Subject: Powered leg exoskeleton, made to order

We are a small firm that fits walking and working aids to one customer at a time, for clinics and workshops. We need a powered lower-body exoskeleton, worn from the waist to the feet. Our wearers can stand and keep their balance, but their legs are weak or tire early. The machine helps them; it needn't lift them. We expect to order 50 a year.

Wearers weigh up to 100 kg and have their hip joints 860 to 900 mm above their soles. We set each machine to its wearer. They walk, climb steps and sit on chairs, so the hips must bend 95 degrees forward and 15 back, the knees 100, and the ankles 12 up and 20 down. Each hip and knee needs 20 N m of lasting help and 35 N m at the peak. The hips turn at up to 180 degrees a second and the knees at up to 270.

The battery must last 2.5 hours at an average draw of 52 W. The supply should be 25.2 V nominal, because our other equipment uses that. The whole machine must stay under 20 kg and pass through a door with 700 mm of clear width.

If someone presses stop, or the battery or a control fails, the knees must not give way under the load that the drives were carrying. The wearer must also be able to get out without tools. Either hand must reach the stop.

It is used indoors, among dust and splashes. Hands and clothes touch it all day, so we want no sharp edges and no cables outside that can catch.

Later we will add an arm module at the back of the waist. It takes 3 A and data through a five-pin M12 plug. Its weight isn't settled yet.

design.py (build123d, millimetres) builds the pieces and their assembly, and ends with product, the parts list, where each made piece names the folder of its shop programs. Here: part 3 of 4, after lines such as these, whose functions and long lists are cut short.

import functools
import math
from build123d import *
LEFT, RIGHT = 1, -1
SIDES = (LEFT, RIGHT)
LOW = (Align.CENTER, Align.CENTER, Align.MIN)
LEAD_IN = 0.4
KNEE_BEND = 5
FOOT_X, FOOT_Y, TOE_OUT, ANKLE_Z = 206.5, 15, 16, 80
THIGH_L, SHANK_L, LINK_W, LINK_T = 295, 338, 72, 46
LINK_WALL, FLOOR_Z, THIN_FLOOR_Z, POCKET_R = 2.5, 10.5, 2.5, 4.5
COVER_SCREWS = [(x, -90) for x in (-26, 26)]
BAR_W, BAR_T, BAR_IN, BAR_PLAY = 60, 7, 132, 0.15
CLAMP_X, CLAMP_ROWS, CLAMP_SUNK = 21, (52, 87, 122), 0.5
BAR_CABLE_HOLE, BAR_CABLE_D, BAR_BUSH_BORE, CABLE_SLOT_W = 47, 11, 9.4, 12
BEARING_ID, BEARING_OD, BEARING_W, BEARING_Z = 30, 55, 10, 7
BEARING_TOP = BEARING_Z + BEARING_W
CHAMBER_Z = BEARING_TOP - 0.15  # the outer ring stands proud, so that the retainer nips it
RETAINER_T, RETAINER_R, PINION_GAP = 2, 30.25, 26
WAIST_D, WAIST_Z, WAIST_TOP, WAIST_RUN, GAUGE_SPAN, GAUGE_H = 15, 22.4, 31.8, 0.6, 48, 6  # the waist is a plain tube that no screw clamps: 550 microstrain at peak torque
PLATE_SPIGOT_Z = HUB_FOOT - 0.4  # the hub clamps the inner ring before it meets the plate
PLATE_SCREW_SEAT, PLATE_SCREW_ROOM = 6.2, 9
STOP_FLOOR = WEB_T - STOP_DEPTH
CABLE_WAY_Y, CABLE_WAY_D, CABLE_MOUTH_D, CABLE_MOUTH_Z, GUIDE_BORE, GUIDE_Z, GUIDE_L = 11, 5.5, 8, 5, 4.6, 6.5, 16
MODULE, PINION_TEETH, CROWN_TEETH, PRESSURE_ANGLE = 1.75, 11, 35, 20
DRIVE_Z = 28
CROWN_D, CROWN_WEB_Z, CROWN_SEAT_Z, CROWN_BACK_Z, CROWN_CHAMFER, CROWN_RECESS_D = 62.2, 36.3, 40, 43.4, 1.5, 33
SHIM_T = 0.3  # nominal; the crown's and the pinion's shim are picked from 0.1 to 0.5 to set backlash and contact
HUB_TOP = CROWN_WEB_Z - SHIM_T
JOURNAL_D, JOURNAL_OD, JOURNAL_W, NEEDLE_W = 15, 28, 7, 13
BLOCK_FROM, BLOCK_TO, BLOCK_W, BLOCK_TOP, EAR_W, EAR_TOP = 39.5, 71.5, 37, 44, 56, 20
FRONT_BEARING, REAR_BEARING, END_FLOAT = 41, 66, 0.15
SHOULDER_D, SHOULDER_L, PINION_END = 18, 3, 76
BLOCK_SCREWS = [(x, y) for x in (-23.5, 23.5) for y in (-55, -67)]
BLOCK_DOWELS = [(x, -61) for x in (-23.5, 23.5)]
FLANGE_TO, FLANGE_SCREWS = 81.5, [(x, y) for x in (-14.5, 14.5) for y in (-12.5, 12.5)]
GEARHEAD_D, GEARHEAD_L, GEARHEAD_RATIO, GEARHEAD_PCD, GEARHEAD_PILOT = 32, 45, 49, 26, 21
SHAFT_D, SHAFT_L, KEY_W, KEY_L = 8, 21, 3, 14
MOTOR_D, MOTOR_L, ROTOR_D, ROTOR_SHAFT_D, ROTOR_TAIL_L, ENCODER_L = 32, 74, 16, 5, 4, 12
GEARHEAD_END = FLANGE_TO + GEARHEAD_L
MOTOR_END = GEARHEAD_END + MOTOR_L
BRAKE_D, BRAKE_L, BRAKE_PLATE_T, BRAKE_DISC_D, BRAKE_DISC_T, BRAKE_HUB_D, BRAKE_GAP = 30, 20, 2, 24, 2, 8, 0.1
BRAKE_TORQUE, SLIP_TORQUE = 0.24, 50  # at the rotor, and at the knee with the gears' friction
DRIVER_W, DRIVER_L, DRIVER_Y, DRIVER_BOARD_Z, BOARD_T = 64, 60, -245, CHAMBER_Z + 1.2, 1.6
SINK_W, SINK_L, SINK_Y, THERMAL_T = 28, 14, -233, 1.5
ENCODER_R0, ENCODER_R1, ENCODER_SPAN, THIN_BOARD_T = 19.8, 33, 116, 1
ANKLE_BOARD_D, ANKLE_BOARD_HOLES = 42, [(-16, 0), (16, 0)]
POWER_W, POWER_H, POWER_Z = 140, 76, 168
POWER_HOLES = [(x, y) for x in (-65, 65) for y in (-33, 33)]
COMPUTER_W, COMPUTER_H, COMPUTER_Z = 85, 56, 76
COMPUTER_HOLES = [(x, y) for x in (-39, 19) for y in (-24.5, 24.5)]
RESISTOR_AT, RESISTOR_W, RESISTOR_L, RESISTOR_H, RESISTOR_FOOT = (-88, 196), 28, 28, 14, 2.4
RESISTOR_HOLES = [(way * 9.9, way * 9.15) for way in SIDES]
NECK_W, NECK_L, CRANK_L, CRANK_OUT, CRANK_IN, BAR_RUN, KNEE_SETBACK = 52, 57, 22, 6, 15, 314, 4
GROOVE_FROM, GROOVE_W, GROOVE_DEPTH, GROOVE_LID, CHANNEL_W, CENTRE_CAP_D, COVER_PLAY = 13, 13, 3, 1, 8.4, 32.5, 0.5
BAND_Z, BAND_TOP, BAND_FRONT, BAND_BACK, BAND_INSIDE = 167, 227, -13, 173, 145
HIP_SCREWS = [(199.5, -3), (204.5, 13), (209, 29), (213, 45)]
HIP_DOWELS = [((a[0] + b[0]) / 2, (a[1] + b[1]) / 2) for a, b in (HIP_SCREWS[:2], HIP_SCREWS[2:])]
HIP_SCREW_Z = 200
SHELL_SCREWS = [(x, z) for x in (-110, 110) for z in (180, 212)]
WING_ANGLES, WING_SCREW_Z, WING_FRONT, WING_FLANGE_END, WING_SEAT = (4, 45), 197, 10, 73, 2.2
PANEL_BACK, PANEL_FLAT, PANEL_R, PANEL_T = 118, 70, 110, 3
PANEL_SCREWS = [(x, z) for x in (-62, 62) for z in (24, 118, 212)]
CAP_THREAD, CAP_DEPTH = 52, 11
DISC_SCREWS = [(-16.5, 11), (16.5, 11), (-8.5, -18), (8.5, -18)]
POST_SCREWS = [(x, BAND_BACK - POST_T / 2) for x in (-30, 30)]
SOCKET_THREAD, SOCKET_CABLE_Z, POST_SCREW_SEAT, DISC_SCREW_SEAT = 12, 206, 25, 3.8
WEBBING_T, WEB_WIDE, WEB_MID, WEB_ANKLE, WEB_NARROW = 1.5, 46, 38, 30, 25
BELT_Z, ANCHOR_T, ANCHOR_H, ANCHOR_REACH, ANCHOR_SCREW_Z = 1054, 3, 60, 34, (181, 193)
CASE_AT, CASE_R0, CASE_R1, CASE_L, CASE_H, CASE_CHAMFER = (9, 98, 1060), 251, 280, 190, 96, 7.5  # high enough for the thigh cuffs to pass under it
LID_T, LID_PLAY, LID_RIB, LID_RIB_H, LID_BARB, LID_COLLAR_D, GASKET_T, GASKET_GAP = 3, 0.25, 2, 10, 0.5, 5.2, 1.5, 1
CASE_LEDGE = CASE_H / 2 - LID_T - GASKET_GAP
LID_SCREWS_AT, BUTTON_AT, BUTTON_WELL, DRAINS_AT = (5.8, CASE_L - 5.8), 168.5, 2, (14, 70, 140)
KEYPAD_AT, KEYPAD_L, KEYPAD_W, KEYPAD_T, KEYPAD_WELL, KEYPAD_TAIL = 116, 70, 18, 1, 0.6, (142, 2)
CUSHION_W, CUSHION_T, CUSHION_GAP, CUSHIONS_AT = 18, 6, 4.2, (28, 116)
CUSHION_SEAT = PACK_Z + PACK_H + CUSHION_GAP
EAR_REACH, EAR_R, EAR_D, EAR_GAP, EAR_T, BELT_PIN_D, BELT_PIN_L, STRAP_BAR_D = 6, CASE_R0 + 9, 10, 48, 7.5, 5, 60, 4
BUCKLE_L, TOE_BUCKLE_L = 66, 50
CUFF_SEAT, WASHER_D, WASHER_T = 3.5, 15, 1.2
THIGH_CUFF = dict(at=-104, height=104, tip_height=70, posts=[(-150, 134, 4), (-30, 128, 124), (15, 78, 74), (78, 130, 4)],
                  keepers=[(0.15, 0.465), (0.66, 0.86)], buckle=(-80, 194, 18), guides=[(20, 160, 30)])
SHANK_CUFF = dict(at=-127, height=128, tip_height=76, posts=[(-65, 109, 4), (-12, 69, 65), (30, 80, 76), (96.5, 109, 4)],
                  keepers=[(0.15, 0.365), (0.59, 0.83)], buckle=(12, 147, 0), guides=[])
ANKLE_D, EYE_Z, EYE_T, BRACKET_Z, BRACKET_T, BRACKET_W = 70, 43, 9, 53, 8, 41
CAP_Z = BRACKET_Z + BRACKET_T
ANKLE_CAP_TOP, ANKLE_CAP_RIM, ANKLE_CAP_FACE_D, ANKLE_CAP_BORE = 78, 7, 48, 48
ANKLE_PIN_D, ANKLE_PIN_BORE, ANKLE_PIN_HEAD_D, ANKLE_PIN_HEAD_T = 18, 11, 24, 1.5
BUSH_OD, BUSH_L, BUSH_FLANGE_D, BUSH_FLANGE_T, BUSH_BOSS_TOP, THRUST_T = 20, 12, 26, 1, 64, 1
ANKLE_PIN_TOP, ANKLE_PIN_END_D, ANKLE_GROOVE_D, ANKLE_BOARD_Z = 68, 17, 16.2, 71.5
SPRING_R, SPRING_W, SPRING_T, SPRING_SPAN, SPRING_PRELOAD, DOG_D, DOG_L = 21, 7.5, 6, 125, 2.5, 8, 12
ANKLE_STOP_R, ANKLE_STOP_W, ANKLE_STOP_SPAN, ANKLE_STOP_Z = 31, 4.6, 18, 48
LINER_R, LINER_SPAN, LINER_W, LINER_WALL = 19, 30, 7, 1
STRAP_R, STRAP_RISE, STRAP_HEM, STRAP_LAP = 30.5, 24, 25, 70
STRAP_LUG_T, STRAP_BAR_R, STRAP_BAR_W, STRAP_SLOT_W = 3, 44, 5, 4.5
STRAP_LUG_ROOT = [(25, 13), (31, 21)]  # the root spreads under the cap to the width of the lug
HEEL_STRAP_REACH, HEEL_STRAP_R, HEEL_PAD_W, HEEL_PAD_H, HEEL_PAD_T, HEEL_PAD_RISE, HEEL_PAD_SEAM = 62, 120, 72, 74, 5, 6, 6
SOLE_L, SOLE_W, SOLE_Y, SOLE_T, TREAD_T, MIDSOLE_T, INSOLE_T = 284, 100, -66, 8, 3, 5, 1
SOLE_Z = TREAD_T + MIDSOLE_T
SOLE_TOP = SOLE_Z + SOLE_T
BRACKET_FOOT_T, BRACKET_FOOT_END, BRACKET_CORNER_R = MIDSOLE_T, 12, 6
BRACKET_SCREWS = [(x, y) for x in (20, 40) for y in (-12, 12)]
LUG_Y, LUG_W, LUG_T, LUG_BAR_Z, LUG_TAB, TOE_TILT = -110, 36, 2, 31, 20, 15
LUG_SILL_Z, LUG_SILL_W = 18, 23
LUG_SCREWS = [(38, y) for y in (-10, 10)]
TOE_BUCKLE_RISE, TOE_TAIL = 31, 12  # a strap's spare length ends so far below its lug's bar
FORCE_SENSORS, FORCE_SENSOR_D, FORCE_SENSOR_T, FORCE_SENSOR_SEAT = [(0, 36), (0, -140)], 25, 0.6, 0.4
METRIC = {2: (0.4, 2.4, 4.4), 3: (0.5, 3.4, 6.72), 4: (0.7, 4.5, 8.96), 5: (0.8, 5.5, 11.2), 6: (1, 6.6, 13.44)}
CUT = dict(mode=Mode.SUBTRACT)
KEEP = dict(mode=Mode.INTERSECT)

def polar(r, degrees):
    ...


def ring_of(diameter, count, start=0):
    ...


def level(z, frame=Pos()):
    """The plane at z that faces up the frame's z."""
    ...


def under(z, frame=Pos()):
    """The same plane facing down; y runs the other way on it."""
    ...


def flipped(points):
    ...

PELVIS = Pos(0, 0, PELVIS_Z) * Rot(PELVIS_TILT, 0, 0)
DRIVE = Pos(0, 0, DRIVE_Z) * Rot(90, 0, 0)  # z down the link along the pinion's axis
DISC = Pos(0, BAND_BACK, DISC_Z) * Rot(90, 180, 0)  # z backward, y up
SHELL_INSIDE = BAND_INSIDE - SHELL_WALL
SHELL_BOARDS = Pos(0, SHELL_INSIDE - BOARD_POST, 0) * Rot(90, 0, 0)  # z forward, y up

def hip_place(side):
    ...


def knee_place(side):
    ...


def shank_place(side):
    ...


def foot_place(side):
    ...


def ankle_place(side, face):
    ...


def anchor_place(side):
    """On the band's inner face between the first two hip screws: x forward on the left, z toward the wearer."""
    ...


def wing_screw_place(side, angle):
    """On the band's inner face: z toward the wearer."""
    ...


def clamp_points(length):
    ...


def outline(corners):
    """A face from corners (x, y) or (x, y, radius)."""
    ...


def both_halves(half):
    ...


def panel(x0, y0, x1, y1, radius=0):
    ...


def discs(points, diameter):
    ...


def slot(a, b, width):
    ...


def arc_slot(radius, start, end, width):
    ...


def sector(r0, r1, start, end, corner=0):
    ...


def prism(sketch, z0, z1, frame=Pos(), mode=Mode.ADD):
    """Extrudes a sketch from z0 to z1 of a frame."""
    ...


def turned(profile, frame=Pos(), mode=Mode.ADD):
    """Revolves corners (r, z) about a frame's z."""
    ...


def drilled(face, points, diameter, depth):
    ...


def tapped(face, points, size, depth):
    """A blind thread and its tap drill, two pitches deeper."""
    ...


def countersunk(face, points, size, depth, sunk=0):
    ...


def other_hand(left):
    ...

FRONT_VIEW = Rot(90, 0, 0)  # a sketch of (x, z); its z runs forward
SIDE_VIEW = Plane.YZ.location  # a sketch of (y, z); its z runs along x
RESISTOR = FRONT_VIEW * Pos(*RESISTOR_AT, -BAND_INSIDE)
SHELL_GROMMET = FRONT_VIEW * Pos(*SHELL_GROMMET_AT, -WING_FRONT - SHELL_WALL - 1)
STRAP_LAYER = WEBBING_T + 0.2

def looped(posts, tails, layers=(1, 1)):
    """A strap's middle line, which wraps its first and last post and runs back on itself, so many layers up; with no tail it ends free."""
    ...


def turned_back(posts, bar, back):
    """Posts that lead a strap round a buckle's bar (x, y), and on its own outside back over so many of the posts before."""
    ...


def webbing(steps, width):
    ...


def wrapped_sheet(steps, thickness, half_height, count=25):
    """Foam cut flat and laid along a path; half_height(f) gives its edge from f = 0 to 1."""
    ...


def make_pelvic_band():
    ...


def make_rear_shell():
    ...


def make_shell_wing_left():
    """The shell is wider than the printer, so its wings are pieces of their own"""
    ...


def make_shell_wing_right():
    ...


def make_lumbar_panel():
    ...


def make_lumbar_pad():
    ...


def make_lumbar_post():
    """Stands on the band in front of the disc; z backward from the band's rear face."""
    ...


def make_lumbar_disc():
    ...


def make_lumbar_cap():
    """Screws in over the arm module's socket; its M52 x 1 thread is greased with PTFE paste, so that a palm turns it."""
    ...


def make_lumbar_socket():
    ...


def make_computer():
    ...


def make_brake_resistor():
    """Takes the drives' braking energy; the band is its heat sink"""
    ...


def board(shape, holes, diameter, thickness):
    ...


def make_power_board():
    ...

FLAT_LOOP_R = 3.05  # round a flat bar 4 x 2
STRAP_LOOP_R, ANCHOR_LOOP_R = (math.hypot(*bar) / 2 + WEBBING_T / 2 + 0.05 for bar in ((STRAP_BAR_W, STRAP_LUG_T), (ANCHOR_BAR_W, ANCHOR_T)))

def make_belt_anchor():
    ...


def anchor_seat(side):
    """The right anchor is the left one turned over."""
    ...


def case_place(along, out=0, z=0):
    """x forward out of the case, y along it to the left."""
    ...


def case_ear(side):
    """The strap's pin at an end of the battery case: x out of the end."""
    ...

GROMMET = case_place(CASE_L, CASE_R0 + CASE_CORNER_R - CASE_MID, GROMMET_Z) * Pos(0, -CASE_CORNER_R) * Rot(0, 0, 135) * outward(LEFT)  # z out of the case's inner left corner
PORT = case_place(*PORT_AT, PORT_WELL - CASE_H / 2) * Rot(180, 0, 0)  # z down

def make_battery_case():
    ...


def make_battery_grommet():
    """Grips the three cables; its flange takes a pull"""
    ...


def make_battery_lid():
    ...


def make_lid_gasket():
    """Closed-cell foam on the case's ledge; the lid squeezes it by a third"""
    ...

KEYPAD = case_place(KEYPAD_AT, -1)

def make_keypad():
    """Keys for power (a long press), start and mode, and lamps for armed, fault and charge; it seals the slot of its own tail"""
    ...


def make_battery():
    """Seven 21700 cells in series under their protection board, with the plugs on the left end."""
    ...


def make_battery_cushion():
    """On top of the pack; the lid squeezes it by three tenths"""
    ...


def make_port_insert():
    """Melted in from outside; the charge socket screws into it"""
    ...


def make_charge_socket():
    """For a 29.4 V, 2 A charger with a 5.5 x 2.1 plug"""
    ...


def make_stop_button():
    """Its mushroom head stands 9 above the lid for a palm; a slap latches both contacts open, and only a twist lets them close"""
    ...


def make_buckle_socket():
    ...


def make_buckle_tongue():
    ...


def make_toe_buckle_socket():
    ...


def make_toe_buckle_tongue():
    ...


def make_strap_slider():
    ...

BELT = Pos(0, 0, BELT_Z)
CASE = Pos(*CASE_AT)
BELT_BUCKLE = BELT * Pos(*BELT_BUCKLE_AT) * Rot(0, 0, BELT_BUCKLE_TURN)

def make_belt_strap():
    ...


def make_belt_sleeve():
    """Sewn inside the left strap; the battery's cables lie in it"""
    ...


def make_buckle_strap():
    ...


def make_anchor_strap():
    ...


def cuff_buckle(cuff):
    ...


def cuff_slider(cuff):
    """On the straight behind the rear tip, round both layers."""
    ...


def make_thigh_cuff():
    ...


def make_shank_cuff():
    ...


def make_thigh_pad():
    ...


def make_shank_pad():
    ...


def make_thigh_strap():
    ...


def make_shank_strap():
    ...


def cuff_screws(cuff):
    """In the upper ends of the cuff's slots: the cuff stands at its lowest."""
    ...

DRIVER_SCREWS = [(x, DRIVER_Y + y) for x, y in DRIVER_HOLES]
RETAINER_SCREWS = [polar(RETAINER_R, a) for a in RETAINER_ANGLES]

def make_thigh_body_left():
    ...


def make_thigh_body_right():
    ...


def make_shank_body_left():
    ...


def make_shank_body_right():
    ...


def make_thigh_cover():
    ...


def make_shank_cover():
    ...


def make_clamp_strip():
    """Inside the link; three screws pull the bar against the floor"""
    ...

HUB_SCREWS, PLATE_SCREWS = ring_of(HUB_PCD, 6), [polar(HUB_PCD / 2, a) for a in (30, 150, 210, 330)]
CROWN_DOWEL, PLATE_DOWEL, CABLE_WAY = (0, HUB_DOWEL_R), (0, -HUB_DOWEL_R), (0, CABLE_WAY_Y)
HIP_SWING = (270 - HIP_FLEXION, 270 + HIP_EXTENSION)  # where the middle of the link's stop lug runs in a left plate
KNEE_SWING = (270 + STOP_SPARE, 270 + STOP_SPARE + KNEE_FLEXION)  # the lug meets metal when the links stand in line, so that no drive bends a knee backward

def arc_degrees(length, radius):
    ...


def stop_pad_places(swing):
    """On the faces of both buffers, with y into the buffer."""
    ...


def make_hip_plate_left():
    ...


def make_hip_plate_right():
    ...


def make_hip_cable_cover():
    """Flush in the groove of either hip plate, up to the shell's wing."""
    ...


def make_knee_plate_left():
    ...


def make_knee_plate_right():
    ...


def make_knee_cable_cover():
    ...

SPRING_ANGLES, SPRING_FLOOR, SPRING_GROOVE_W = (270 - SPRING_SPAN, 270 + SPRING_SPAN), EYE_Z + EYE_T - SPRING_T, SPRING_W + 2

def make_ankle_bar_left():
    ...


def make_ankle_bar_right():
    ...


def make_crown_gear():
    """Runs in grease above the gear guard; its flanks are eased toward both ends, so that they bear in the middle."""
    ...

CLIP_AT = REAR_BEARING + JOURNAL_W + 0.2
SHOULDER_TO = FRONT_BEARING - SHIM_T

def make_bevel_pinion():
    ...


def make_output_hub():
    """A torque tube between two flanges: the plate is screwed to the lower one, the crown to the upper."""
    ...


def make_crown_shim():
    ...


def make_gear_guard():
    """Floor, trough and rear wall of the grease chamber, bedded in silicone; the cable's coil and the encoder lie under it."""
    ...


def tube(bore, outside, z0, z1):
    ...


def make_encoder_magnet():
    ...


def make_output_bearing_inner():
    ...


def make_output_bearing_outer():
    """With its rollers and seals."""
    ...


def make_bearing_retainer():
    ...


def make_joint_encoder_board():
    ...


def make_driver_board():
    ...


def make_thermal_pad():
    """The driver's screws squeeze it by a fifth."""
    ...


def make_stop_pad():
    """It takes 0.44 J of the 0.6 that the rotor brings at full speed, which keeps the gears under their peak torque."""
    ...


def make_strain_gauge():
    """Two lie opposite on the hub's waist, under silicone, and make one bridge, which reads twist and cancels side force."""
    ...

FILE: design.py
def make_pinion_block():
    """On the drive's axis: z down the link, y outward."""
    floor, ear, top = (z - DRIVE_Z for z in (FLOOR_Z, EAR_TOP, BLOCK_TOP))
    seat = JOURNAL_OD / 2
    with BuildPart() as block:
        prism(outline(both_halves([(EAR_W / 2, floor), (EAR_W / 2, ear), (BLOCK_W / 2, ear), (BLOCK_W / 2, top, 3)])), BLOCK_FROM, BLOCK_TO)
        turned([(0, BLOCK_FROM), (seat - 1.5, BLOCK_FROM), (seat - 1.5, FRONT_BEARING), (seat, FRONT_BEARING), (seat, BLOCK_TO - LEAD_IN), (seat + LEAD_IN, BLOCK_TO), (0, BLOCK_TO)], **CUT)
        tapped(level(BLOCK_TO), FLANGE_SCREWS, 3, 8)
        ears = level(EAR_TOP, DRIVE.inverse())
        drilled(ears, BLOCK_SCREWS, METRIC[4][1], EAR_TOP)
        drilled(ears, BLOCK_DOWELS, 4.02, EAR_TOP)
    return block.part


def make_cable_bush():
    """Lines the knee plate's hole"""
    return tube(BAR_BUSH_BORE, BAR_CABLE_D - 0.1, GROOVE_DEPTH - 0.1, BAR_T - 0.1)


def make_cable_guide():
    """Lines the way through plate and hub, so that the cores don't chafe"""
    return tube(GUIDE_BORE, CABLE_WAY_D - 0.1, 0, GUIDE_L)


def make_bearing_spacer():
    return tube(JOURNAL_OD - 3.5, JOURNAL_OD - 0.1, FRONT_BEARING + NEEDLE_W, REAR_BEARING)


def make_pinion_spacer():
    return tube(JOURNAL_D + 0.1, SHOULDER_D, FRONT_BEARING + NEEDLE_W, REAR_BEARING)


GEARHEAD_SCREWS = ring_of(GEARHEAD_PCD, 4, 45)
GEARHEAD_SCREW_SEAT = FLANGE_TO - 3  # the heads stay clear of the circlip's lugs


def make_motor_flange():
    floor, top = FLOOR_Z + 0.5 - DRIVE_Z, BLOCK_TOP - DRIVE_Z
    with BuildPart() as flange:
        prism(panel(-BLOCK_W / 2, floor, BLOCK_W / 2, top, 3), BLOCK_TO, FLANGE_TO)
        face = under(BLOCK_TO)
        drilled(face, [(0, 0)], JOURNAL_OD + 0.02, REAR_BEARING + JOURNAL_W + END_FLOAT - BLOCK_TO)
        drilled(face, [(0, 0)], JOURNAL_OD - 3.5, 5.5)
        drilled(face, [(0, 0)], GEARHEAD_PILOT + 0.02, FLANGE_TO - BLOCK_TO)
        drilled(face, GEARHEAD_SCREWS, 6, GEARHEAD_SCREW_SEAT - BLOCK_TO)
        drilled(face, GEARHEAD_SCREWS + FLANGE_SCREWS, METRIC[3][1], FLANGE_TO - BLOCK_TO)
    return flange.part


def make_gearhead():
    r = GEARHEAD_D / 2
    with BuildPart() as case:
        turned([(4.05, FLANGE_TO - 3), (GEARHEAD_PILOT / 2, FLANGE_TO - 3), (GEARHEAD_PILOT / 2, FLANGE_TO), (r, FLANGE_TO), (r, GEARHEAD_END), (3, GEARHEAD_END),
                (3, GEARHEAD_END - 4), (r - 2.5, GEARHEAD_END - 4), (r - 2.5, FLANGE_TO + 12), (4.05, FLANGE_TO + 12)])
        drilled(under(FLANGE_TO), GEARHEAD_SCREWS, 3, 6)
    return case.part


def make_gearhead_output():
    """The planet carriers and the keyed shaft."""
    r, first = GEARHEAD_D / 2 - 3, FLANGE_TO + 12.1
    with BuildPart() as output:
        turned([(0, FLANGE_TO - SHAFT_L), (SHAFT_D / 2, FLANGE_TO - SHAFT_L), (SHAFT_D / 2, first), (r, first), (r, first + 4), (0, first + 4)])
        prism(panel(0, -KEY_W / 2, SHAFT_D / 2 + 1.2, KEY_W / 2), PINION_END - KEY_L, PINION_END - 0.5)
        for stage in range(3):
            z = first + 4 + 8.5 * stage
            prism(discs(ring_of(16, 3), 10), z, z + 6)
            if stage < 2:
                prism(discs([(0, 0)], 2 * r), z + 6, z + 8.5)
    return output.part


def make_gearhead_sun():
    with BuildPart() as sun:
        turned([(0, GEARHEAD_END - 11.5), (2.9, GEARHEAD_END - 11.5), (2.9, GEARHEAD_END - 5), (0, GEARHEAD_END - 5)])
    return sun.part


def make_motor_stator():
    r, gap = MOTOR_D / 2, ROTOR_D / 2 + 0.4
    with BuildPart() as stator:
        turned([(2.55, GEARHEAD_END), (r, GEARHEAD_END), (r, MOTOR_END), (2.55, MOTOR_END), (2.55, MOTOR_END - 7), (gap, MOTOR_END - 7), (gap, GEARHEAD_END + 7), (2.55, GEARHEAD_END + 7)])
    return stator.part


def make_motor_rotor():
    r, shaft, first, last, tail = ROTOR_D / 2, ROTOR_SHAFT_D / 2, GEARHEAD_END + 7.1, MOTOR_END - 7.1, MOTOR_END + ROTOR_TAIL_L
    with BuildPart() as rotor:
        turned([(0, GEARHEAD_END - 5), (shaft, GEARHEAD_END - 5), (shaft, first), (r, first), (r, last), (shaft, last), (shaft, tail), (0, tail)])
    return rotor.part


def make_knee_brake():
    """Coil of 144 ohm, springs, armature and plate, which the motor's maker screws to its end. It stands released; without current the springs clamp the disc."""
    with BuildPart() as brake:
        add(tube(BRAKE_HUB_D + 1, BRAKE_D, 0, BRAKE_L))
        prism(discs([(0, 0)], BRAKE_DISC_D + 1), BRAKE_PLATE_T - BRAKE_GAP, BRAKE_PLATE_T + BRAKE_DISC_T + BRAKE_GAP, **CUT)
    return brake.part


def make_knee_brake_disc():
    with BuildPart() as disc:
        add(tube(ROTOR_SHAFT_D, BRAKE_DISC_D, BRAKE_PLATE_T, BRAKE_PLATE_T + BRAKE_DISC_T))
        add(tube(ROTOR_SHAFT_D, BRAKE_HUB_D, BRAKE_PLATE_T, BRAKE_L / 2))
        prism(discs([(0, 0)], ROTOR_SHAFT_D), ROTOR_TAIL_L, ROTOR_TAIL_L + BRAKE_L)
    return disc.part


def make_rotor_encoder():
    with BuildPart() as encoder:
        turned([(3, MOTOR_END), (14, MOTOR_END), (14, MOTOR_END + ENCODER_L, 1.5), (0, MOTOR_END + ENCODER_L), (0, MOTOR_END + 5), (3, MOTOR_END + 5)])
    return encoder.part


def circlip(groove, thickness, width, lug):
    """DIN 471, with its two lugs."""
    with BuildPart() as clip:
        prism(sector(groove / 2, groove / 2 + width, 100, 440, 0.3), 0, thickness)
        for start in (52, 100):
            prism(sector(groove / 2 + 0.5, groove / 2 + lug, start, start + 28, 0.8), 0, thickness)
    return clip.part


def make_pinion_clip():
    return circlip(JOURNAL_D - 0.7, 1, 2.2, 3.6)


# ---------------------------------------------------------------- Ankle and foot

STRAP_SCREWS = [polar(STRAP_R, a) for a in (0, STRAP_RISE, 180 - STRAP_RISE, 180)]
CAP_SCREWS, LUG_ANGLES = STRAP_SCREWS[0::2], (0, 180 - STRAP_RISE)
SENSOR_LEAD_Y = SOLE_Z + 2 - ANKLE_Z


def ankle_stop_lug(play=0):
    return arc_slot(ANKLE_STOP_R, 270 - ANKLE_STOP_SPAN / 2, 270 + ANKLE_STOP_SPAN / 2, ANKLE_STOP_W + 2 * play)


def ankle_cable_slot(width):
    return arc_slot(LINER_R, 90 - LINER_SPAN, 90 + LINER_SPAN, width)


def make_ankle_cable_liner():
    """Lines the slot along which the ankle's leads swing"""
    with BuildPart() as liner:
        prism(ankle_cable_slot(LINER_W - 0.3), BRACKET_Z, CAP_Z)
        prism(ankle_cable_slot(LINER_W - 0.3 - 2 * LINER_WALL), BRACKET_Z, CAP_Z, **CUT)
    return liner.part


def make_heel_bracket():
    """x along the foot, y up from the ankle, z outward."""
    floor = TREAD_T - ANKLE_Z
    with BuildPart() as bracket:
        prism(outline([(0, CAP_Z), (floor, CAP_Z, BRACKET_CORNER_R), (floor, BRACKET_FOOT_END), (floor + BRACKET_FOOT_T, BRACKET_FOOT_END),
                       (floor + BRACKET_FOOT_T, BRACKET_Z, 3), (0, BRACKET_Z)]), -BRACKET_W / 2, BRACKET_W / 2, SIDE_VIEW)
        prism(discs([(0, 0)], ANKLE_D), BRACKET_Z, CAP_Z)
        fillet(bracket.edges().filter_by(Axis.Z).filter_by_position(Axis.Y, -30, -27), 6)
        # Seats of the bush and the springs' dog, stop lug, cable ways and screw holes
        prism(discs([(0, 0)], BUSH_FLANGE_D), CAP_Z, BUSH_BOSS_TOP)
        drilled(level(BUSH_BOSS_TOP), [(0, 0)], BUSH_OD, BUSH_BOSS_TOP - BRACKET_Z)
        prism(ankle_stop_lug(), ANKLE_STOP_Z, BRACKET_Z)
        prism(ankle_cable_slot(LINER_W), BRACKET_Z, CAP_Z, **CUT)
        drilled(level(CAP_Z), [(0, -SPRING_R)], DOG_D - 0.02, BRACKET_T)
        countersunk(under(BRACKET_Z), flipped(STRAP_SCREWS), 3, BRACKET_T)
        prism(slot((0, -15), (0, SENSOR_LEAD_Y), 3.2), CAP_Z - 1.2, CAP_Z, **CUT)
        drilled(level(CAP_Z), [(0, SENSOR_LEAD_Y)], 3.2, BRACKET_T + 3)
        countersunk(Plane((0, floor, 0), (1, 0, 0), (0, -1, 0)), [(y, x) for x, y in BRACKET_SCREWS], 4, BRACKET_FOOT_T)
    return bracket.part


def ankle_cap_profile():
    r, face, bore = ANKLE_D / 2, ANKLE_CAP_FACE_D / 2, ANKLE_CAP_BORE / 2
    floor = ANKLE_BOARD_Z + THIN_BOARD_T
    return [(bore, CAP_Z), (r - 0.5, CAP_Z), (r, CAP_Z + 0.5), (r, CAP_Z + ANKLE_CAP_RIM), (r - 1.5, CAP_Z + ANKLE_CAP_RIM + 4), (r - 7, ANKLE_CAP_TOP - 1),
            (face + 0.6, ANKLE_CAP_TOP - 0.6), (face, ANKLE_CAP_TOP), (0, ANKLE_CAP_TOP), (0, floor), (bore, floor)]


def make_ankle_cap():
    (x0, y0), (x1, y1) = STRAP_LUG_ROOT
    rebate = outline([(x0 + k * (x1 - x0), way * (y0 + k * (y1 - y0) + 0.3)) for way, k in ((1, -1), (1, 2), (-1, 2), (-1, -1))])
    with BuildPart() as cap:
        turned(ankle_cap_profile())
        # Rebates for the straps' lugs, and threads
        for angle in LUG_ANGLES:
            prism(Rot(0, 0, angle) * rebate, CAP_Z, CAP_Z + STRAP_LUG_T, **CUT)
        tapped(under(CAP_Z + STRAP_LUG_T), flipped(CAP_SCREWS), 3, 5.8)
        tapped(under(ANKLE_BOARD_Z + THIN_BOARD_T), ANKLE_BOARD_HOLES, 2, 3.6)
    return cap.part


def make_strap_lug():
    """Stands out between bracket and cap; a strap is sewn round its bar."""
    half, bar = WEB_ANKLE / 2 + 1, STRAP_BAR_R - STRAP_BAR_W / 2
    (x0, y0), (x1, y1) = STRAP_LUG_ROOT
    with BuildPart() as lug:
        with BuildSketch():
            add(outline([(x, y, r) for y, x, r in both_halves([(y0, x0, 2), (y1, x1, 4), (y1, bar + STRAP_BAR_W, 4)])]))
            add(panel(bar - STRAP_SLOT_W, -half, bar, half, 2), **CUT)
            add(discs([(STRAP_R, 0)], METRIC[3][1]), **CUT)
        extrude(amount=STRAP_LUG_T)
    return lug.part


def make_ankle_disc():
    """Fills the inner side out to the thickness of the outer one."""
    with BuildPart() as disc:
        turned([(0, EYE_Z), (ANKLE_D / 2, EYE_Z, 2), (ANKLE_D / 2, BRACKET_Z), (24.5, BRACKET_Z), (24.5, EYE_Z + 2.5), (12, EYE_Z + 2.5), (12, BRACKET_Z),
                (BUSH_OD / 2 - 0.2, BRACKET_Z), (BUSH_OD / 2 - 0.2, CAP_Z), (7.5, CAP_Z), (7.5, EYE_Z + 2.5), (0, EYE_Z + 2.5)])
        prism(ankle_stop_lug(0.3), ANKLE_STOP_Z - 0.4, BRACKET_Z, **CUT)
        drilled(under(EYE_Z), flipped(STRAP_SCREWS), 6.2, 6)
        drilled(under(EYE_Z), flipped(STRAP_SCREWS), METRIC[3][1], BRACKET_Z - EYE_Z)
    return disc.part


ANKLE_CLIP_Z = BUSH_BOSS_TOP + THRUST_T + 0.15


def ankle_pin_profile():
    r, head, bore, seat = ANKLE_PIN_D / 2, ANKLE_PIN_HEAD_D / 2, ANKLE_PIN_BORE / 2, EYE_Z + ANKLE_PIN_HEAD_T
    end, groove = ANKLE_PIN_END_D / 2, ANKLE_GROOVE_D / 2
    return [(0, CAP_Z), (bore, CAP_Z), (bore, EYE_Z), (head, EYE_Z), (head, seat), (r, seat), (r, ANKLE_CLIP_Z - 0.3), (r - 0.3, ANKLE_CLIP_Z), (groove, ANKLE_CLIP_Z),
            (groove, ANKLE_CLIP_Z + 1.1), (end, ANKLE_CLIP_Z + 1.1), (end, ANKLE_PIN_TOP - LEAD_IN), (end - LEAD_IN, ANKLE_PIN_TOP), (3.05, ANKLE_PIN_TOP),
            (3.05, ANKLE_PIN_TOP - 2.5), (0, ANKLE_PIN_TOP - 2.5)]


def make_ankle_pin():
    with BuildPart() as pin:
        turned(ankle_pin_profile())
    return pin.part


def make_ankle_bush():
    bore, face = ANKLE_PIN_D / 2 + 0.025, BRACKET_Z - BUSH_FLANGE_T
    with BuildPart() as bush:
        turned([(bore, face), (BUSH_FLANGE_D / 2, face), (BUSH_FLANGE_D / 2, BRACKET_Z), (BUSH_OD / 2, BRACKET_Z), (BUSH_OD / 2, face + BUSH_L), (bore, face + BUSH_L)])
    return bush.part


SPRING_FROM, SPRING_Z = arc_degrees((DOG_D + SPRING_W) / 2 - 0.3, SPRING_R), SPRING_FLOOR + SPRING_T / 2


def make_ankle_elastomer():
    """One half of the elastomer ring, from the dog to the end of its groove; free, it is longer by SPRING_PRELOAD. The pair gives 0.45 N m a degree."""
    end = SPRING_ANGLES[1] + arc_degrees((SPRING_GROOVE_W - SPRING_W) / 2 + 0.3, SPRING_R)
    with BuildPart() as spring:
        prism(arc_slot(SPRING_R, 270 + SPRING_FROM, end, SPRING_W), -SPRING_T / 2, SPRING_T / 2)
    return spring.part


def make_ankle_encoder_board():
    return board(discs([(0, 0)], ANKLE_BOARD_D), ANKLE_BOARD_HOLES, 2.2, THIN_BOARD_T)


def strap_bar(way):
    """A lug's bar as a post: x along the ankle's axis, y away from it."""
    return way * (CAP_Z + STRAP_LUG_T / 2), STRAP_BAR_R


ANKLE_STRAP_REACH = STRAP_BAR_R + STRAP_LOOP_R
ANKLE_STRAP = looped([(*strap_bar(LEFT), STRAP_LOOP_R), (-STRAP_LAP / 2, ANKLE_STRAP_REACH, 0)], (STRAP_HEM, 0))
ANKLE_FLAP = looped([(*strap_bar(RIGHT), -STRAP_LOOP_R), (-STRAP_LAP / 2, ANKLE_STRAP_REACH + WEBBING_T - 20, -20), (STRAP_LAP / 2, ANKLE_STRAP_REACH + WEBBING_T, 0)], (STRAP_HEM - 3, 0))
HEEL_STRAP = looped([(*strap_bar(LEFT), STRAP_LOOP_R), (0, HEEL_STRAP_REACH - HEEL_STRAP_R, HEEL_STRAP_R), (*strap_bar(RIGHT), STRAP_LOOP_R)], (STRAP_HEM - 3, STRAP_HEM - 3))


def make_ankle_strap():
    """Closes on the flap with hook and loop."""
    return webbing(ANKLE_STRAP, WEB_ANKLE)


def make_ankle_flap():
    return webbing(ANKLE_FLAP, WEB_ANKLE)


def make_heel_strap():
    return webbing(HEEL_STRAP, WEB_NARROW)


def heel_pad_path(way):
    r = HEEL_STRAP_R + way * (WEBBING_T + HEEL_PAD_T) / 2
    turn = (HEEL_PAD_W / 2 - HEEL_PAD_SEAM * (way < 0)) / HEEL_STRAP_R
    x, y = polar(r, 90 - math.degrees(turn))
    return [((x, y + HEEL_STRAP_REACH - HEEL_STRAP_R), math.pi - turn, 2 * turn * r, r)]


def heel_pad_edge(f):
    return HEEL_PAD_H / 2 - 8 * (2 * f - 1) ** 2 - 6 * (2 * f - 1) ** 8


def heel_cushion_edge(f):
    return heel_pad_edge(f) - HEEL_PAD_SEAM


def make_heel_pad():
    """The cushion on the wearer's side; a seam's width of the back shows all round it."""
    return wrapped_sheet(heel_pad_path(-1), HEEL_PAD_T, heel_cushion_edge, 13)


def make_heel_pad_back():
    return wrapped_sheet(heel_pad_path(1), HEEL_PAD_T, heel_pad_edge, 13)


def sole_plan(inset=0):
    reach = (SOLE_L - SOLE_W) / 2
    return slot((0, SOLE_Y - reach), (0, SOLE_Y + reach), SOLE_W - 2 * inset)


LUG_POINTS = [(x, LUG_Y + y) for x, y in both_halves(LUG_SCREWS)]
SENSOR_HOLES = [(x, y - way * (FORCE_SENSOR_D / 2 - 2)) for (x, y), way in zip(FORCE_SENSORS, SIDES)]


def make_sole():
    with BuildPart() as sole:
        prism(sole_plan(), SOLE_Z, SOLE_TOP)
        for rim in (0, -1):
            chamfer(sole.edges().group_by(Axis.Z)[rim], 1)
        # Seats, lightening pockets, which leave the arch 60 mm of solid width, and the sensor leads' way
        for way in SIDES:
            prism(panel(way * (SOLE_W / 2 - LUG_TAB - 2), LUG_Y - LUG_W / 2 - 0.5, way * SOLE_W, LUG_Y + LUG_W / 2 + 0.5, 3.5), SOLE_Z, SOLE_Z + LUG_T, **CUT)
            for x0, y0, x1, y1 in ((20, -84, 38, -40), (17, -172, 44, -136), (17, 26, 40, 52)):
                prism(panel(way * x0, y0, way * x1, y1, 5), SOLE_Z, SOLE_TOP - 1.5, **CUT)
        prism(panel(-26, -194, 26, -176, 8), SOLE_Z, SOLE_TOP - 1.5, **CUT)
        drilled(level(SOLE_TOP), FORCE_SENSORS, FORCE_SENSOR_D + 1, FORCE_SENSOR_SEAT)
        drilled(level(SOLE_TOP), SENSOR_HOLES, 3.2, SOLE_T)
        prism(slot(*SENSOR_HOLES, 4), SOLE_Z, SOLE_Z + 1.5, **CUT)
        prism(panel(-SOLE_W, -1.6, SOLE_W, 1.6), SOLE_Z, SOLE_Z + 1.5, **CUT)
        drilled(level(SOLE_TOP), both_halves(BRACKET_SCREWS), 4, SOLE_T)
        drilled(level(SOLE_TOP), LUG_POINTS, 3, SOLE_T)
    return sole.part


def make_midsole():
    """Fills the height of the brackets' feet"""
    with BuildPart() as midsole:
        prism(sole_plan(2), TREAD_T, SOLE_Z)
        for way in SIDES:
            prism(panel(way * (BRACKET_FOOT_END - 3), -BRACKET_W / 2 - 1, way * SOLE_W, BRACKET_W / 2 + 1, 3), TREAD_T, SOLE_Z, **CUT)
        drilled(level(SOLE_Z), LUG_POINTS, 7, MIDSOLE_T)
    return midsole.part


def make_tread():
    """Runs on under the brackets, so that no metal meets the floor"""
    reach = CAP_Z - BRACKET_CORNER_R + 2
    with BuildPart() as tread:
        prism(sole_plan(2), 0, TREAD_T)
        prism(panel(-reach, -BRACKET_W / 2, reach, BRACKET_W / 2, 3), 0, TREAD_T)
    return tread.part


def make_insole():
    with BuildPart() as insole:
        prism(sole_plan(2), SOLE_TOP, SOLE_TOP + INSOLE_T)
    return insole.part


def make_force_sensor():
    """Under the wearer's heel and ball, whichever way the sole tilts; its puck presses into the insole"""
    with BuildPart() as sensor:
        Cylinder(FORCE_SENSOR_D / 2, FORCE_SENSOR_T, align=LOW)
    return sensor.part


LUG_X = SOLE_W / 2 + 1.5
LUG_BEND_R = 2
TOE_STRAP_PLACE = Pos(0, LUG_Y, LUG_BAR_Z) * Rot(90 + TOE_TILT, 0, 0)  # x across the foot, y up and forward


def toe_lug_view():
    """The upright leg, as (y from the lug's middle, z)."""
    bar = Pos(0, LUG_BAR_Z) * Rot(0, 0, TOE_TILT)
    front, rear = ((bar * Pos(way * LUG_W / 2 / math.cos(math.radians(TOE_TILT)), 2)).position for way in (-1, 1))
    with BuildSketch() as view:
        add(outline([(front.X + 0.52, 0), (rear.X + 0.52, 0), (rear.X + 0.52, rear.Y + 0.14, 3), (front.X + 0.52, front.Y + 0.14, 3)]))
        lintel = [(bar * Pos(way * (WEB_NARROW / 2 + 1.5), -2)).position for way in SIDES]
        add(outline([*[(p.X, p.Y, 1.5) for p in lintel], (0.52 - LUG_SILL_W / 2, LUG_SILL_Z, 2.5), (0.52 + LUG_SILL_W / 2, LUG_SILL_Z, 2.5)]), **CUT)
    return view.sketch


@functools.cache
def make_toe_lug_left():
    r, t = LUG_BEND_R, LUG_T
    with BuildPart() as lug:
        prism(outline([(SOLE_W / 2 - LUG_TAB, SOLE_Z), (LUG_X + t, SOLE_Z, r + t), (LUG_X + t, 50), (LUG_X, 50), (LUG_X, SOLE_Z + t, r), (SOLE_W / 2 - LUG_TAB, SOLE_Z + t)]),
              -LUG_W, LUG_W, FRONT_VIEW)
        prism(toe_lug_view(), 0, SOLE_W, SIDE_VIEW, **KEEP)
        drilled(under(SOLE_Z), LUG_SCREWS, METRIC[3][1], t)
    return lug.part


def make_toe_lug_right():
    return other_hand(make_toe_lug_left())


def toe_strap_path():
    """Sewn round its lug and threaded through the buckle, from where its spare length hangs back down the outside."""
    lug = (LUG_X + LUG_T / 2, 0, FLAT_LOOP_R)
    posts = turned_back([lug, (36, 10, 14)], (TOE_BUCKLE_L / 2, TOE_BUCKLE_RISE), 2)
    return looped([*posts, (lug[0] + FLAT_LOOP_R + STRAP_LAYER, -TOE_TAIL, 0)], (11, 0))


TOE_STRAP = toe_strap_path()


def make_toe_strap():
    return webbing(TOE_STRAP, WEB_NARROW)


# ---------------------------------------------------------------- Standard parts

def screw(size, length, head, socket):
    """head: corners (r, z) from the shank round to the axis."""
    with BuildPart() as part:
        turned([(0, -length), (0.4 * size, -length), (size / 2, 0.1 * size - length), *head])
        top = head[-1][1]
        with BuildSketch(level(top)):
            RegularPolygon(socket / 2, 6, major_radius=False)
        extrude(amount=-0.45 * size, **CUT)
    return part.part


def cap_screw(size, length):
    r, key = {2: (1.9, 1.5), 3: (2.75, 2.5), 4: (3.5, 3), 5: (4.25, 4), 6: (5, 5)}[size]
    return screw(size, length, [(size / 2, 0), (r, 0), (r, 0.9 * size), (r - 0.1 * size, size), (0, size)], key)


def button_screw(size, length):
    r, high = 0.95 * size, 0.55 * size
    return screw(size, length, [(size / 2, 0), (r, 0), (r, 0.15 * high), (0.9 * r, 0.4 * high), (0.65 * r, 0.8 * high), (0.4 * r, high), (0, high)], {3: 2, 4: 2.5, 5: 3}[size])


def sunk_screw(size, length, head=None):
    r = (head or METRIC[size][2]) / 2
    return screw(size, length, [(size / 2, size / 2 - r), (r, 0), (0, 0)], {3: 2, 4: 2.5}[size])


def tapping_screw(size, length):
    r, high = 0.95 * size, 0.83 * size
    return screw(size, length, [(size / 2, 0), (r, 0), (r, 0.58 * high), (0.65 * r, high), (0, high)], 0.6 * size)


def dowel(diameter, length):
    r, c = diameter / 2, diameter / 10
    with BuildPart() as pin:
        turned([(0, 0), (r - c, 0), (r, c), (r, length - c), (r - c, length), (0, length)])
    return pin.part


def thin_nut(size, across_flats):
    with BuildPart() as nut:
        with BuildSketch():
            RegularPolygon(across_flats / 2, 6, major_radius=False)
            Circle(size / 2, **CUT)
        extrude(amount=size / 2)
    return nut.part


def journal_ring(outer):
    return tube(19.3, JOURNAL_OD, 0, JOURNAL_W) if outer else tube(JOURNAL_D, 19.2, 0, JOURNAL_W)


def needle_ring(outer):
    """The outer ring holds the needles."""
    with BuildPart() as ring:
        add(tube(20.05, JOURNAL_OD, 0, NEEDLE_W) if outer else tube(JOURNAL_D, 20, 0, NEEDLE_W))
        if outer:
            for face in (level(NEEDLE_W), under(0)):
                drilled(face, [(0, 0)], 22.5, 1)
    return ring.part


def disc_magnet():
    with BuildPart() as magnet:
        Cylinder(3, 2.5, align=LOW)
    return magnet.part


# ---------------------------------------------------------------- Assembly

if __name__ == "__main__":
    OVER = Rot(180, 0, 0)
    side_of = [LEFT, LEFT, RIGHT, RIGHT]  # the four links: left thigh, left shank, right thigh, right shank
    links = [place(side) for side in SIDES for place in (hip_place, shank_place)]
    plates = [place(side) for side in SIDES for place in (hip_place, knee_place)]
    lengths, cuff_sizes, swings = [THIGH_L, SHANK_L] * 2, [THIGH_CUFF, SHANK_CUFF] * 2, [HIP_SWING, KNEE_SWING] * 2
    drives = [link * DRIVE for link in links]
    bays = [link * Pos(0, -brake_l) for link, brake_l in zip(links, [0, BRAKE_L] * 2)]  # the frames of rotor encoders and drivers
    pinions = [drive * Rot(0, 0, k % 2 * side_of[k] * KNEE_BEND * CROWN_TEETH / PINION_TEETH) for k, drive in enumerate(drives)]
    cuffs = [link * Pos(0, cuff["at"]) * Rot(-90, 0, 0) * Rot(0, 180 * (side == RIGHT), 0) for link, cuff, side in zip(links, cuff_sizes, side_of)]
    buckles = [place * cuff_buckle(cuff) for place, cuff in zip(cuffs, cuff_sizes)] + [BELT_BUCKLE]
    cuff_seats = [link * Pos(x, y, -CUFF_SEAT) * OVER for link, cuff in zip(links, cuff_sizes) for x, y in cuff_screws(cuff)]
    cover_seats = [link * seat for link in links for seat in [Pos(x, y) * OVER for x, y in COVER_SCREWS]]
    lid_seats = [CASE * case_place(along, 0, CASE_H / 2) for along in LID_SCREWS_AT]
    button, port = CASE * case_place(BUTTON_AT, 0, CASE_H / 2 - BUTTON_WELL), CASE * PORT
    stop_pads = [plate * (place if side == LEFT else Rot(0, 180, 0) * place * Rot(0, 180, 0)) for plate, side, swing in zip(plates, side_of, swings) for place in stop_pad_places(swing)]
    feet = [foot_place(side) for side in SIDES]

    outer_ankles, inner_ankles = [ankle_place(side, side) for side in SIDES], [ankle_place(side, -side) for side in SIDES]
    ankles = outer_ankles + inner_ankles
    caps = [ankle * Rot(0, 0, STRAP_RISE * (face == RIGHT)) for ankle, face in zip(ankles, (LEFT, RIGHT, RIGHT, LEFT))]
    ankle_boards = [cap * Pos(0, 0, ANKLE_BOARD_Z + THIN_BOARD_T) * OVER for cap in caps[:2]]
    toes = [foot * TOE_STRAP_PLACE for foot in feet]
    power_place, computer_place = (PELVIS * SHELL_BOARDS * Pos(0, z) for z in (POWER_Z, COMPUTER_Z))

    def copies(piece, places, points=((0, 0),), z=0, turn=Pos()):
        return [place * Pos(x, y, z) * turn * piece for place in places for x, y in points]

    m3x8, m4x10, dowel_4 = button_screw(3, 8), button_screw(4, 10), dowel(4, 12)
    insert, tapper = tube(3, 4, -4, 0), tapping_screw(2.9, 8)

    assembly = Compound(children=[
        PELVIS * make_pelvic_band(),  # Pelvic band-1
        PELVIS * make_rear_shell(),  # Rear shell-1
        PELVIS * make_shell_wing_left(),  # Shell wing left-1
        PELVIS * make_shell_wing_right(),  # Shell wing right-1
        *copies(m4x10, [PELVIS * FRONT_VIEW], SHELL_SCREWS, -SHELL_INSIDE),  # Shell screw
        *copies(m4x10, [PELVIS * wing_screw_place(side, a) for side in SIDES for a in WING_ANGLES], z=WING_SEAT),  # Shell screw
        power_place * make_power_board(),  # Power board-1
        *copies(tapper, [power_place], POWER_HOLES, BOARD_T),  # Power board screw
        PELVIS * RESISTOR * make_brake_resistor(),  # Brake resistor-1
        *copies(button_screw(3, 6), [PELVIS * RESISTOR], RESISTOR_HOLES, RESISTOR_FOOT),  # Resistor screw
        computer_place * make_computer(),  # Control computer-1
        *copies(tapping_screw(2.2, 6.5), [computer_place], COMPUTER_HOLES, BOARD_T),  # Computer screw
        PELVIS * make_lumbar_panel(),  # Lumbar panel-1
        *copies(tapping_screw(2.9, 9.5), [PELVIS * FRONT_VIEW], PANEL_SCREWS, -PANEL_BACK),  # Panel screw
        PELVIS * make_lumbar_pad(),  # Lumbar pad-1
        PELVIS * DISC * make_lumbar_post(),  # Lumbar post-1
        *copies(cap_screw(5, 35), [PELVIS], POST_SCREWS, BAND_TOP + POST_SCREW_SEAT),  # Post screw
        PELVIS * DISC * make_lumbar_disc(),  # Lumbar disc-1
        *copies(cap_screw(5, 16), [PELVIS * DISC], DISC_SCREWS, DISC_SCREW_SEAT),  # Disc screw, thread lock
        PELVIS * DISC * make_lumbar_socket(),  # Arm module socket-1
        PELVIS * DISC * make_lumbar_cap(),  # Lumbar cap-1
        *copies(make_belt_anchor(), [anchor_seat(side) for side in SIDES]),  # Belt anchor
        *copies(m4x10, [PELVIS * anchor_place(side) for side in SIDES], [(0, z) for z in ANCHOR_SCREW_Z], ANCHOR_T),  # Anchor screw
        BELT * make_belt_strap(),  # Belt strap-1
        BELT * make_belt_sleeve(),  # Belt sleeve-1
        BELT * make_buckle_strap(),  # Buckle strap-1
        BELT * make_anchor_strap(),  # Anchor strap-1
        CASE * make_battery_case(),  # Battery case-1
        *copies(dowel(BELT_PIN_D, BELT_PIN_L), [CASE * case_ear(side) for side in SIDES], z=-BELT_PIN_L / 2),  # Belt pin
        *copies(make_battery_grommet(), [CASE * GROMMET, PELVIS * SHELL_GROMMET]),  # Battery grommet
        port * make_port_insert(),  # Port insert-1
        port * make_charge_socket(),  # Charge socket-1
        CASE * make_battery(),  # Battery-1
        *copies(make_battery_cushion(), [CASE * case_place(along) for along in CUSHIONS_AT], z=CUSHION_SEAT - CUSHION_GAP),  # Battery cushion
        CASE * Pos(0, 0, CASE_LEDGE) * make_lid_gasket(),  # Lid gasket-1
        CASE * make_battery_lid(),  # Battery lid-1
        CASE * KEYPAD * Pos(0, 0, CASE_H / 2 - KEYPAD_WELL) * make_keypad(),  # Keypad-1
        *copies(insert, lid_seats, z=-LID_T - GASKET_GAP),  # Lid insert
        *copies(sunk_screw(3, 8), lid_seats),  # Lid screw
        button * make_stop_button(),  # Emergency stop button-1
        button * Pos(0, 0, -9) * thin_nut(12, 18),  # Button nut-1
        links[0] * make_hip_plate_left(),  # Hip plate left-1
        links[2] * make_hip_plate_right(),  # Hip plate right-1
        *copies(cap_screw(6, 45), [PELVIS], both_halves(HIP_SCREWS), HIP_SCREW_Z),  # Hip screw
        *copies(dowel_4, [PELVIS], both_halves(HIP_DOWELS), BAND_Z - 6),  # Hip dowel
        *copies(make_hip_cable_cover(), plates[::2]),  # Hip cable cover
        plates[1] * make_knee_plate_left(),  # Knee plate left-1
        plates[3] * make_knee_plate_right(),  # Knee plate right-1
        *copies(make_knee_cable_cover(), plates[1::2]),  # Knee cable cover
        *[thigh * Pos(side * KNEE_SETBACK, BAR_CABLE_HOLE - THIGH_L) * make_cable_bush() for thigh, side in zip(links[::2], SIDES)],  # Cable bush
        *copies(make_stop_pad(), stop_pads, z=STOP_FLOOR),  # Stop pad
        *copies(make_output_bearing_inner(), plates, z=BEARING_Z),  # Output bearing inner
        *copies(make_output_hub(), plates),  # Output hub
        *copies(make_strain_gauge(), [plate * Rot(0, 0, turn) for plate in plates for turn in (0, 180)], z=(WAIST_Z + WAIST_TOP) / 2),  # Strain gauge
        *copies(dowel(3, 10), plates, [PLATE_DOWEL], PLATE_SPIGOT_Z - 5),  # Plate dowel
        *copies(cap_screw(5, 16), plates, PLATE_SCREWS, PLATE_SCREW_SEAT, OVER),  # Plate screw
        *copies(make_cable_guide(), plates, [CABLE_WAY], GUIDE_Z),  # Cable guide
        *copies(dowel(3, 8), plates, [CROWN_DOWEL], WAIST_TOP),  # Crown dowel
        *copies(make_encoder_magnet(), plates),  # Encoder ring magnet
        *copies(make_crown_shim(), plates, z=HUB_TOP),  # Crown shim
        *copies(make_crown_gear(), plates, z=DRIVE_Z),  # Crown gear
        *copies(button_screw(5, 8), plates, HUB_SCREWS, CROWN_SEAT_Z),  # Hub screw
        links[0] * make_thigh_body_left(),  # Thigh body left-1
        links[1] * make_shank_body_left(),  # Shank body left-1
        links[2] * make_thigh_body_right(),  # Thigh body right-1
        links[3] * make_shank_body_right(),  # Shank body right-1
        *copies(make_thigh_cover(), links[::2]),  # Thigh cover
        *copies(make_shank_cover(), links[1::2]),  # Shank cover
        *copies(insert, cover_seats, z=-FLOOR_Z),  # Cover insert
        *copies(sunk_screw(3, 16), cover_seats),  # Cover screw
        *copies(make_output_bearing_outer(), links, z=BEARING_Z),  # Output bearing outer
        *copies(make_bearing_retainer(), links, z=BEARING_TOP),  # Bearing retainer
        *copies(m3x8, links, RETAINER_SCREWS[:2] + RETAINER_SCREWS[4:], BEARING_TOP + RETAINER_T),  # Retainer screw
        *copies(make_joint_encoder_board(), links, z=BEARING_TOP + RETAINER_T),  # Joint encoder board
        *copies(m3x8, links, RETAINER_SCREWS[2:4], BEARING_TOP + RETAINER_T + THIN_BOARD_T),  # Encoder screw
        *copies(make_gear_guard(), links),  # Gear guard
        *copies(make_pinion_block(), drives),  # Pinion block
        *copies(dowel_4, links, BLOCK_DOWELS, FLOOR_Z - 6),  # Block dowel
        *copies(cap_screw(4, 16), links, BLOCK_SCREWS, EAR_TOP),  # Block screw
        *copies(needle_ring(True), drives, z=FRONT_BEARING),  # Needle bearing outer
        *copies(needle_ring(False), drives, z=FRONT_BEARING),  # Needle bearing inner
        *copies(journal_ring(True), drives, z=REAR_BEARING),  # Pinion bearing outer
        *copies(journal_ring(False), drives, z=REAR_BEARING),  # Pinion bearing inner
        *copies(make_bearing_spacer(), drives),  # Bearing spacer
        *copies(make_pinion_spacer(), pinions),  # Pinion spacer
        *copies(make_bevel_pinion(), pinions),  # Bevel pinion
        *copies(tube(JOURNAL_D + 0.05, 21, 0, SHIM_T), pinions, z=SHOULDER_TO),  # Pinion shim
        *copies(make_pinion_clip(), pinions, z=CLIP_AT),  # Pinion circlip
        *copies(make_motor_flange(), drives),  # Motor flange
        *copies(cap_screw(3, 16), drives, FLANGE_SCREWS, FLANGE_TO),  # Flange screw
        *copies(cap_screw(3, 8), drives, GEARHEAD_SCREWS, GEARHEAD_SCREW_SEAT, OVER),  # Gearhead screw
        *copies(make_gearhead(), drives),  # Gearhead
        *copies(make_gearhead_output(), pinions),  # Gearhead output
        *copies(make_gearhead_sun(), drives),  # Gearhead sun
        *copies(make_motor_stator(), drives),  # Motor stator
        *copies(make_motor_rotor(), drives),  # Motor rotor
        *copies(make_knee_brake(), drives[1::2], z=MOTOR_END),  # Knee brake
        *copies(make_knee_brake_disc(), drives[1::2], z=MOTOR_END),  # Knee brake disc
        *copies(make_rotor_encoder(), [bay * DRIVE for bay in bays]),  # Rotor encoder
        *copies(make_thermal_pad(), bays, [(0, SINK_Y)], CHAMBER_Z),  # Thermal pad
        *copies(make_driver_board(), bays, [(0, DRIVER_Y)], DRIVER_BOARD_Z),  # Driver board
        *copies(m3x8, bays, DRIVER_SCREWS, DRIVER_BOARD_Z + BOARD_T),  # Driver screw
        *copies(make_clamp_strip(), [link * Pos(0, -n) for link, n in zip(links, lengths)], [(-CLAMP_X, 0), (CLAMP_X, 0)], FLOOR_Z),  # Clamp strip
        *copies(sunk_screw(4, 14), [link * Pos(x, y) for link, n in zip(links, lengths) for x, y in clamp_points(n)], z=CLAMP_SUNK, turn=OVER),  # Clamp screw
        *copies(make_thigh_cuff(), cuffs[::2]),  # Thigh cuff
        *copies(make_shank_cuff(), cuffs[1::2]),  # Shank cuff
        *copies(make_thigh_pad(), cuffs[::2]),  # Thigh pad
        *copies(make_shank_pad(), cuffs[1::2]),  # Shank pad
        *copies(make_thigh_strap(), cuffs[::2]),  # Thigh strap
        *copies(make_shank_strap(), cuffs[1::2]),  # Shank strap
        *copies(tube(5.3, WASHER_D, 0, WASHER_T), cuff_seats),  # Cuff washer
        *copies(button_screw(5, 12), cuff_seats, z=WASHER_T),  # Cuff screw
        *copies(make_buckle_socket(), buckles),  # Buckle socket
        *copies(make_buckle_tongue(), buckles),  # Buckle tongue
        *copies(make_strap_slider(), [place * cuff_slider(cuff) for place, cuff in zip(cuffs, cuff_sizes)]),  # Strap slider
        links[1] * make_ankle_bar_left(),  # Ankle bar left-1
        links[3] * make_ankle_bar_right(),  # Ankle bar right-1
        *copies(make_ankle_pin(), outer_ankles),  # Ankle pin
        *copies(dowel(DOG_D, DOG_L), outer_ankles, [(0, -SPRING_R)], SPRING_FLOOR + 1),  # Spring dog
        *copies(tube(ANKLE_PIN_D + 0.2, BUSH_FLANGE_D, 0, THRUST_T), outer_ankles, z=BUSH_BOSS_TOP),  # Ankle thrust washer
        *copies(circlip(ANKLE_GROOVE_D, 1, 2.3, 3.8), outer_ankles, z=ANKLE_CLIP_Z),  # Ankle clip
        *copies(disc_magnet(), outer_ankles, z=ANKLE_PIN_TOP - 2.5),  # Ankle magnet
        *copies(make_heel_bracket(), ankles),  # Heel bracket
        *copies(make_ankle_bush(), outer_ankles),  # Ankle bush
        *copies(make_ankle_elastomer(), [ankle * Pos(0, 0, SPRING_Z) * Rot(0, turn, 0) for ankle in outer_ankles for turn in (0, 180)]),  # Ankle elastomer
        *copies(make_ankle_cable_liner(), outer_ankles),  # Ankle cable liner
        *copies(make_ankle_cap(), caps),  # Ankle cap
        *copies(make_strap_lug(), [cap * Rot(0, 0, angle) for cap in caps for angle in LUG_ANGLES], z=CAP_Z),  # Strap lug
        *copies(make_ankle_disc(), inner_ankles),  # Ankle disc
        *copies(sunk_screw(3, 16), caps[:2], CAP_SCREWS, BRACKET_Z, OVER),  # Outer cap screw
        *copies(cap_screw(3, 20), caps[2:], CAP_SCREWS, EYE_Z + 6, OVER),  # Inner cap screw
        *copies(make_ankle_encoder_board(), ankle_boards),  # Ankle encoder board
        *copies(cap_screw(2, 4), ankle_boards, ANKLE_BOARD_HOLES, THIN_BOARD_T),  # Ankle board screw
        *copies(make_ankle_strap(), feet, z=ANKLE_Z, turn=Rot(180 - STRAP_RISE, 0, 0)),  # Ankle strap
        *copies(make_ankle_flap(), feet, z=ANKLE_Z, turn=Rot(180 - STRAP_RISE, 0, 0)),  # Ankle flap
        *copies(make_heel_strap(), feet, z=ANKLE_Z),  # Heel strap
        *copies(make_heel_pad(), feet, z=ANKLE_Z + HEEL_PAD_RISE),  # Heel pad
        *copies(make_heel_pad_back(), feet, z=ANKLE_Z + HEEL_PAD_RISE),  # Heel pad back
        *copies(make_sole(), feet),  # Sole
        *copies(sunk_screw(4, 10), feet, both_halves(BRACKET_SCREWS), TREAD_T, OVER),  # Bracket screw
        *copies(make_force_sensor(), [foot * Pos(x, y) for foot in feet for x, y in FORCE_SENSORS], z=SOLE_TOP - FORCE_SENSOR_SEAT),  # Foot force sensor
        *copies(make_midsole(), feet),  # Midsole
        *copies(make_tread(), feet),  # Tread
        *copies(make_insole(), feet),  # Insole
        *copies(make_toe_lug_left(), feet, [(0, LUG_Y)]),  # Toe lug left
        *copies(make_toe_lug_right(), feet, [(0, LUG_Y)]),  # Toe lug right
        *copies(button_screw(3, 6), feet, LUG_POINTS, SOLE_Z, OVER),  # Lug screw
        *copies(make_toe_strap(), [toe * Rot(0, turn, 0) for toe in toes for turn in (0, 180)]),  # Toe strap
        *copies(make_toe_buckle_socket(), toes, [(0, TOE_BUCKLE_RISE)]),  # Toe buckle socket
        *copies(make_toe_buckle_tongue(), toes, [(0, TOE_BUCKLE_RISE)]),  # Toe buckle tongue
    ])

    def made(names, material, finish, **more):
        return {name: {"folder": name.lower().replace(" ", "_"), "material": material, "finish": finish, **more} for name in names}

    def handed(*names):
        return [f"{name} {hand}" for name in names for hand in ("left", "right")]

    def bought(names, what, **more):
        return {name: {"bought": what, **more} for name in names}

    def of(name, k, each=1):
        """The copies of a piece that belong to link, foot or side number k."""
        return [f"{name}-{k * each + n + 1}" for n in range(each)]

    def one(name, k):
        return of(name, k)[0]

    def at(place, x=0, y=0, z=0):
        return [round(v, 3) for v in (place * Pos(x, y, z)).position]

    def way(place, x=0, y=0, z=0):
        return [round(v, 5) for v in (place * Pos(x, y, z)).position - place.position]

    def put(names, place, x=0, y=0, z=0, travel=60):
        return {"put": [names] if isinstance(names, str) else names, "from": way(place, x, y, z), "travel": travel}

    def laid(name, how="threaded"):
        return {"put": [name], "in_place": how}

    BLACK, GREY = "#1d1d20 paint", "#8b8e90 paint"
    GEARMOTOR = ("brushless servo gearmotor 32 mm 24 V 150 W with high-torque planetary gearbox 32 mm 49:1 (8 N m lasting, 12 peak), Hall sensors and 500-line encoder; "
                 f"the knees' two with a factory-fitted power-off holding brake {BRAKE_TORQUE} N m, 24 V")
    gearhead_threads = [{"male": False, "d": 3, "pitch": 0.5, "from": [x, y, FLANGE_TO], "to": [x, y, FLANGE_TO + 6]} for x, y in GEARHEAD_SCREWS]
    cap_thread = {"d": CAP_THREAD, "pitch": 1}
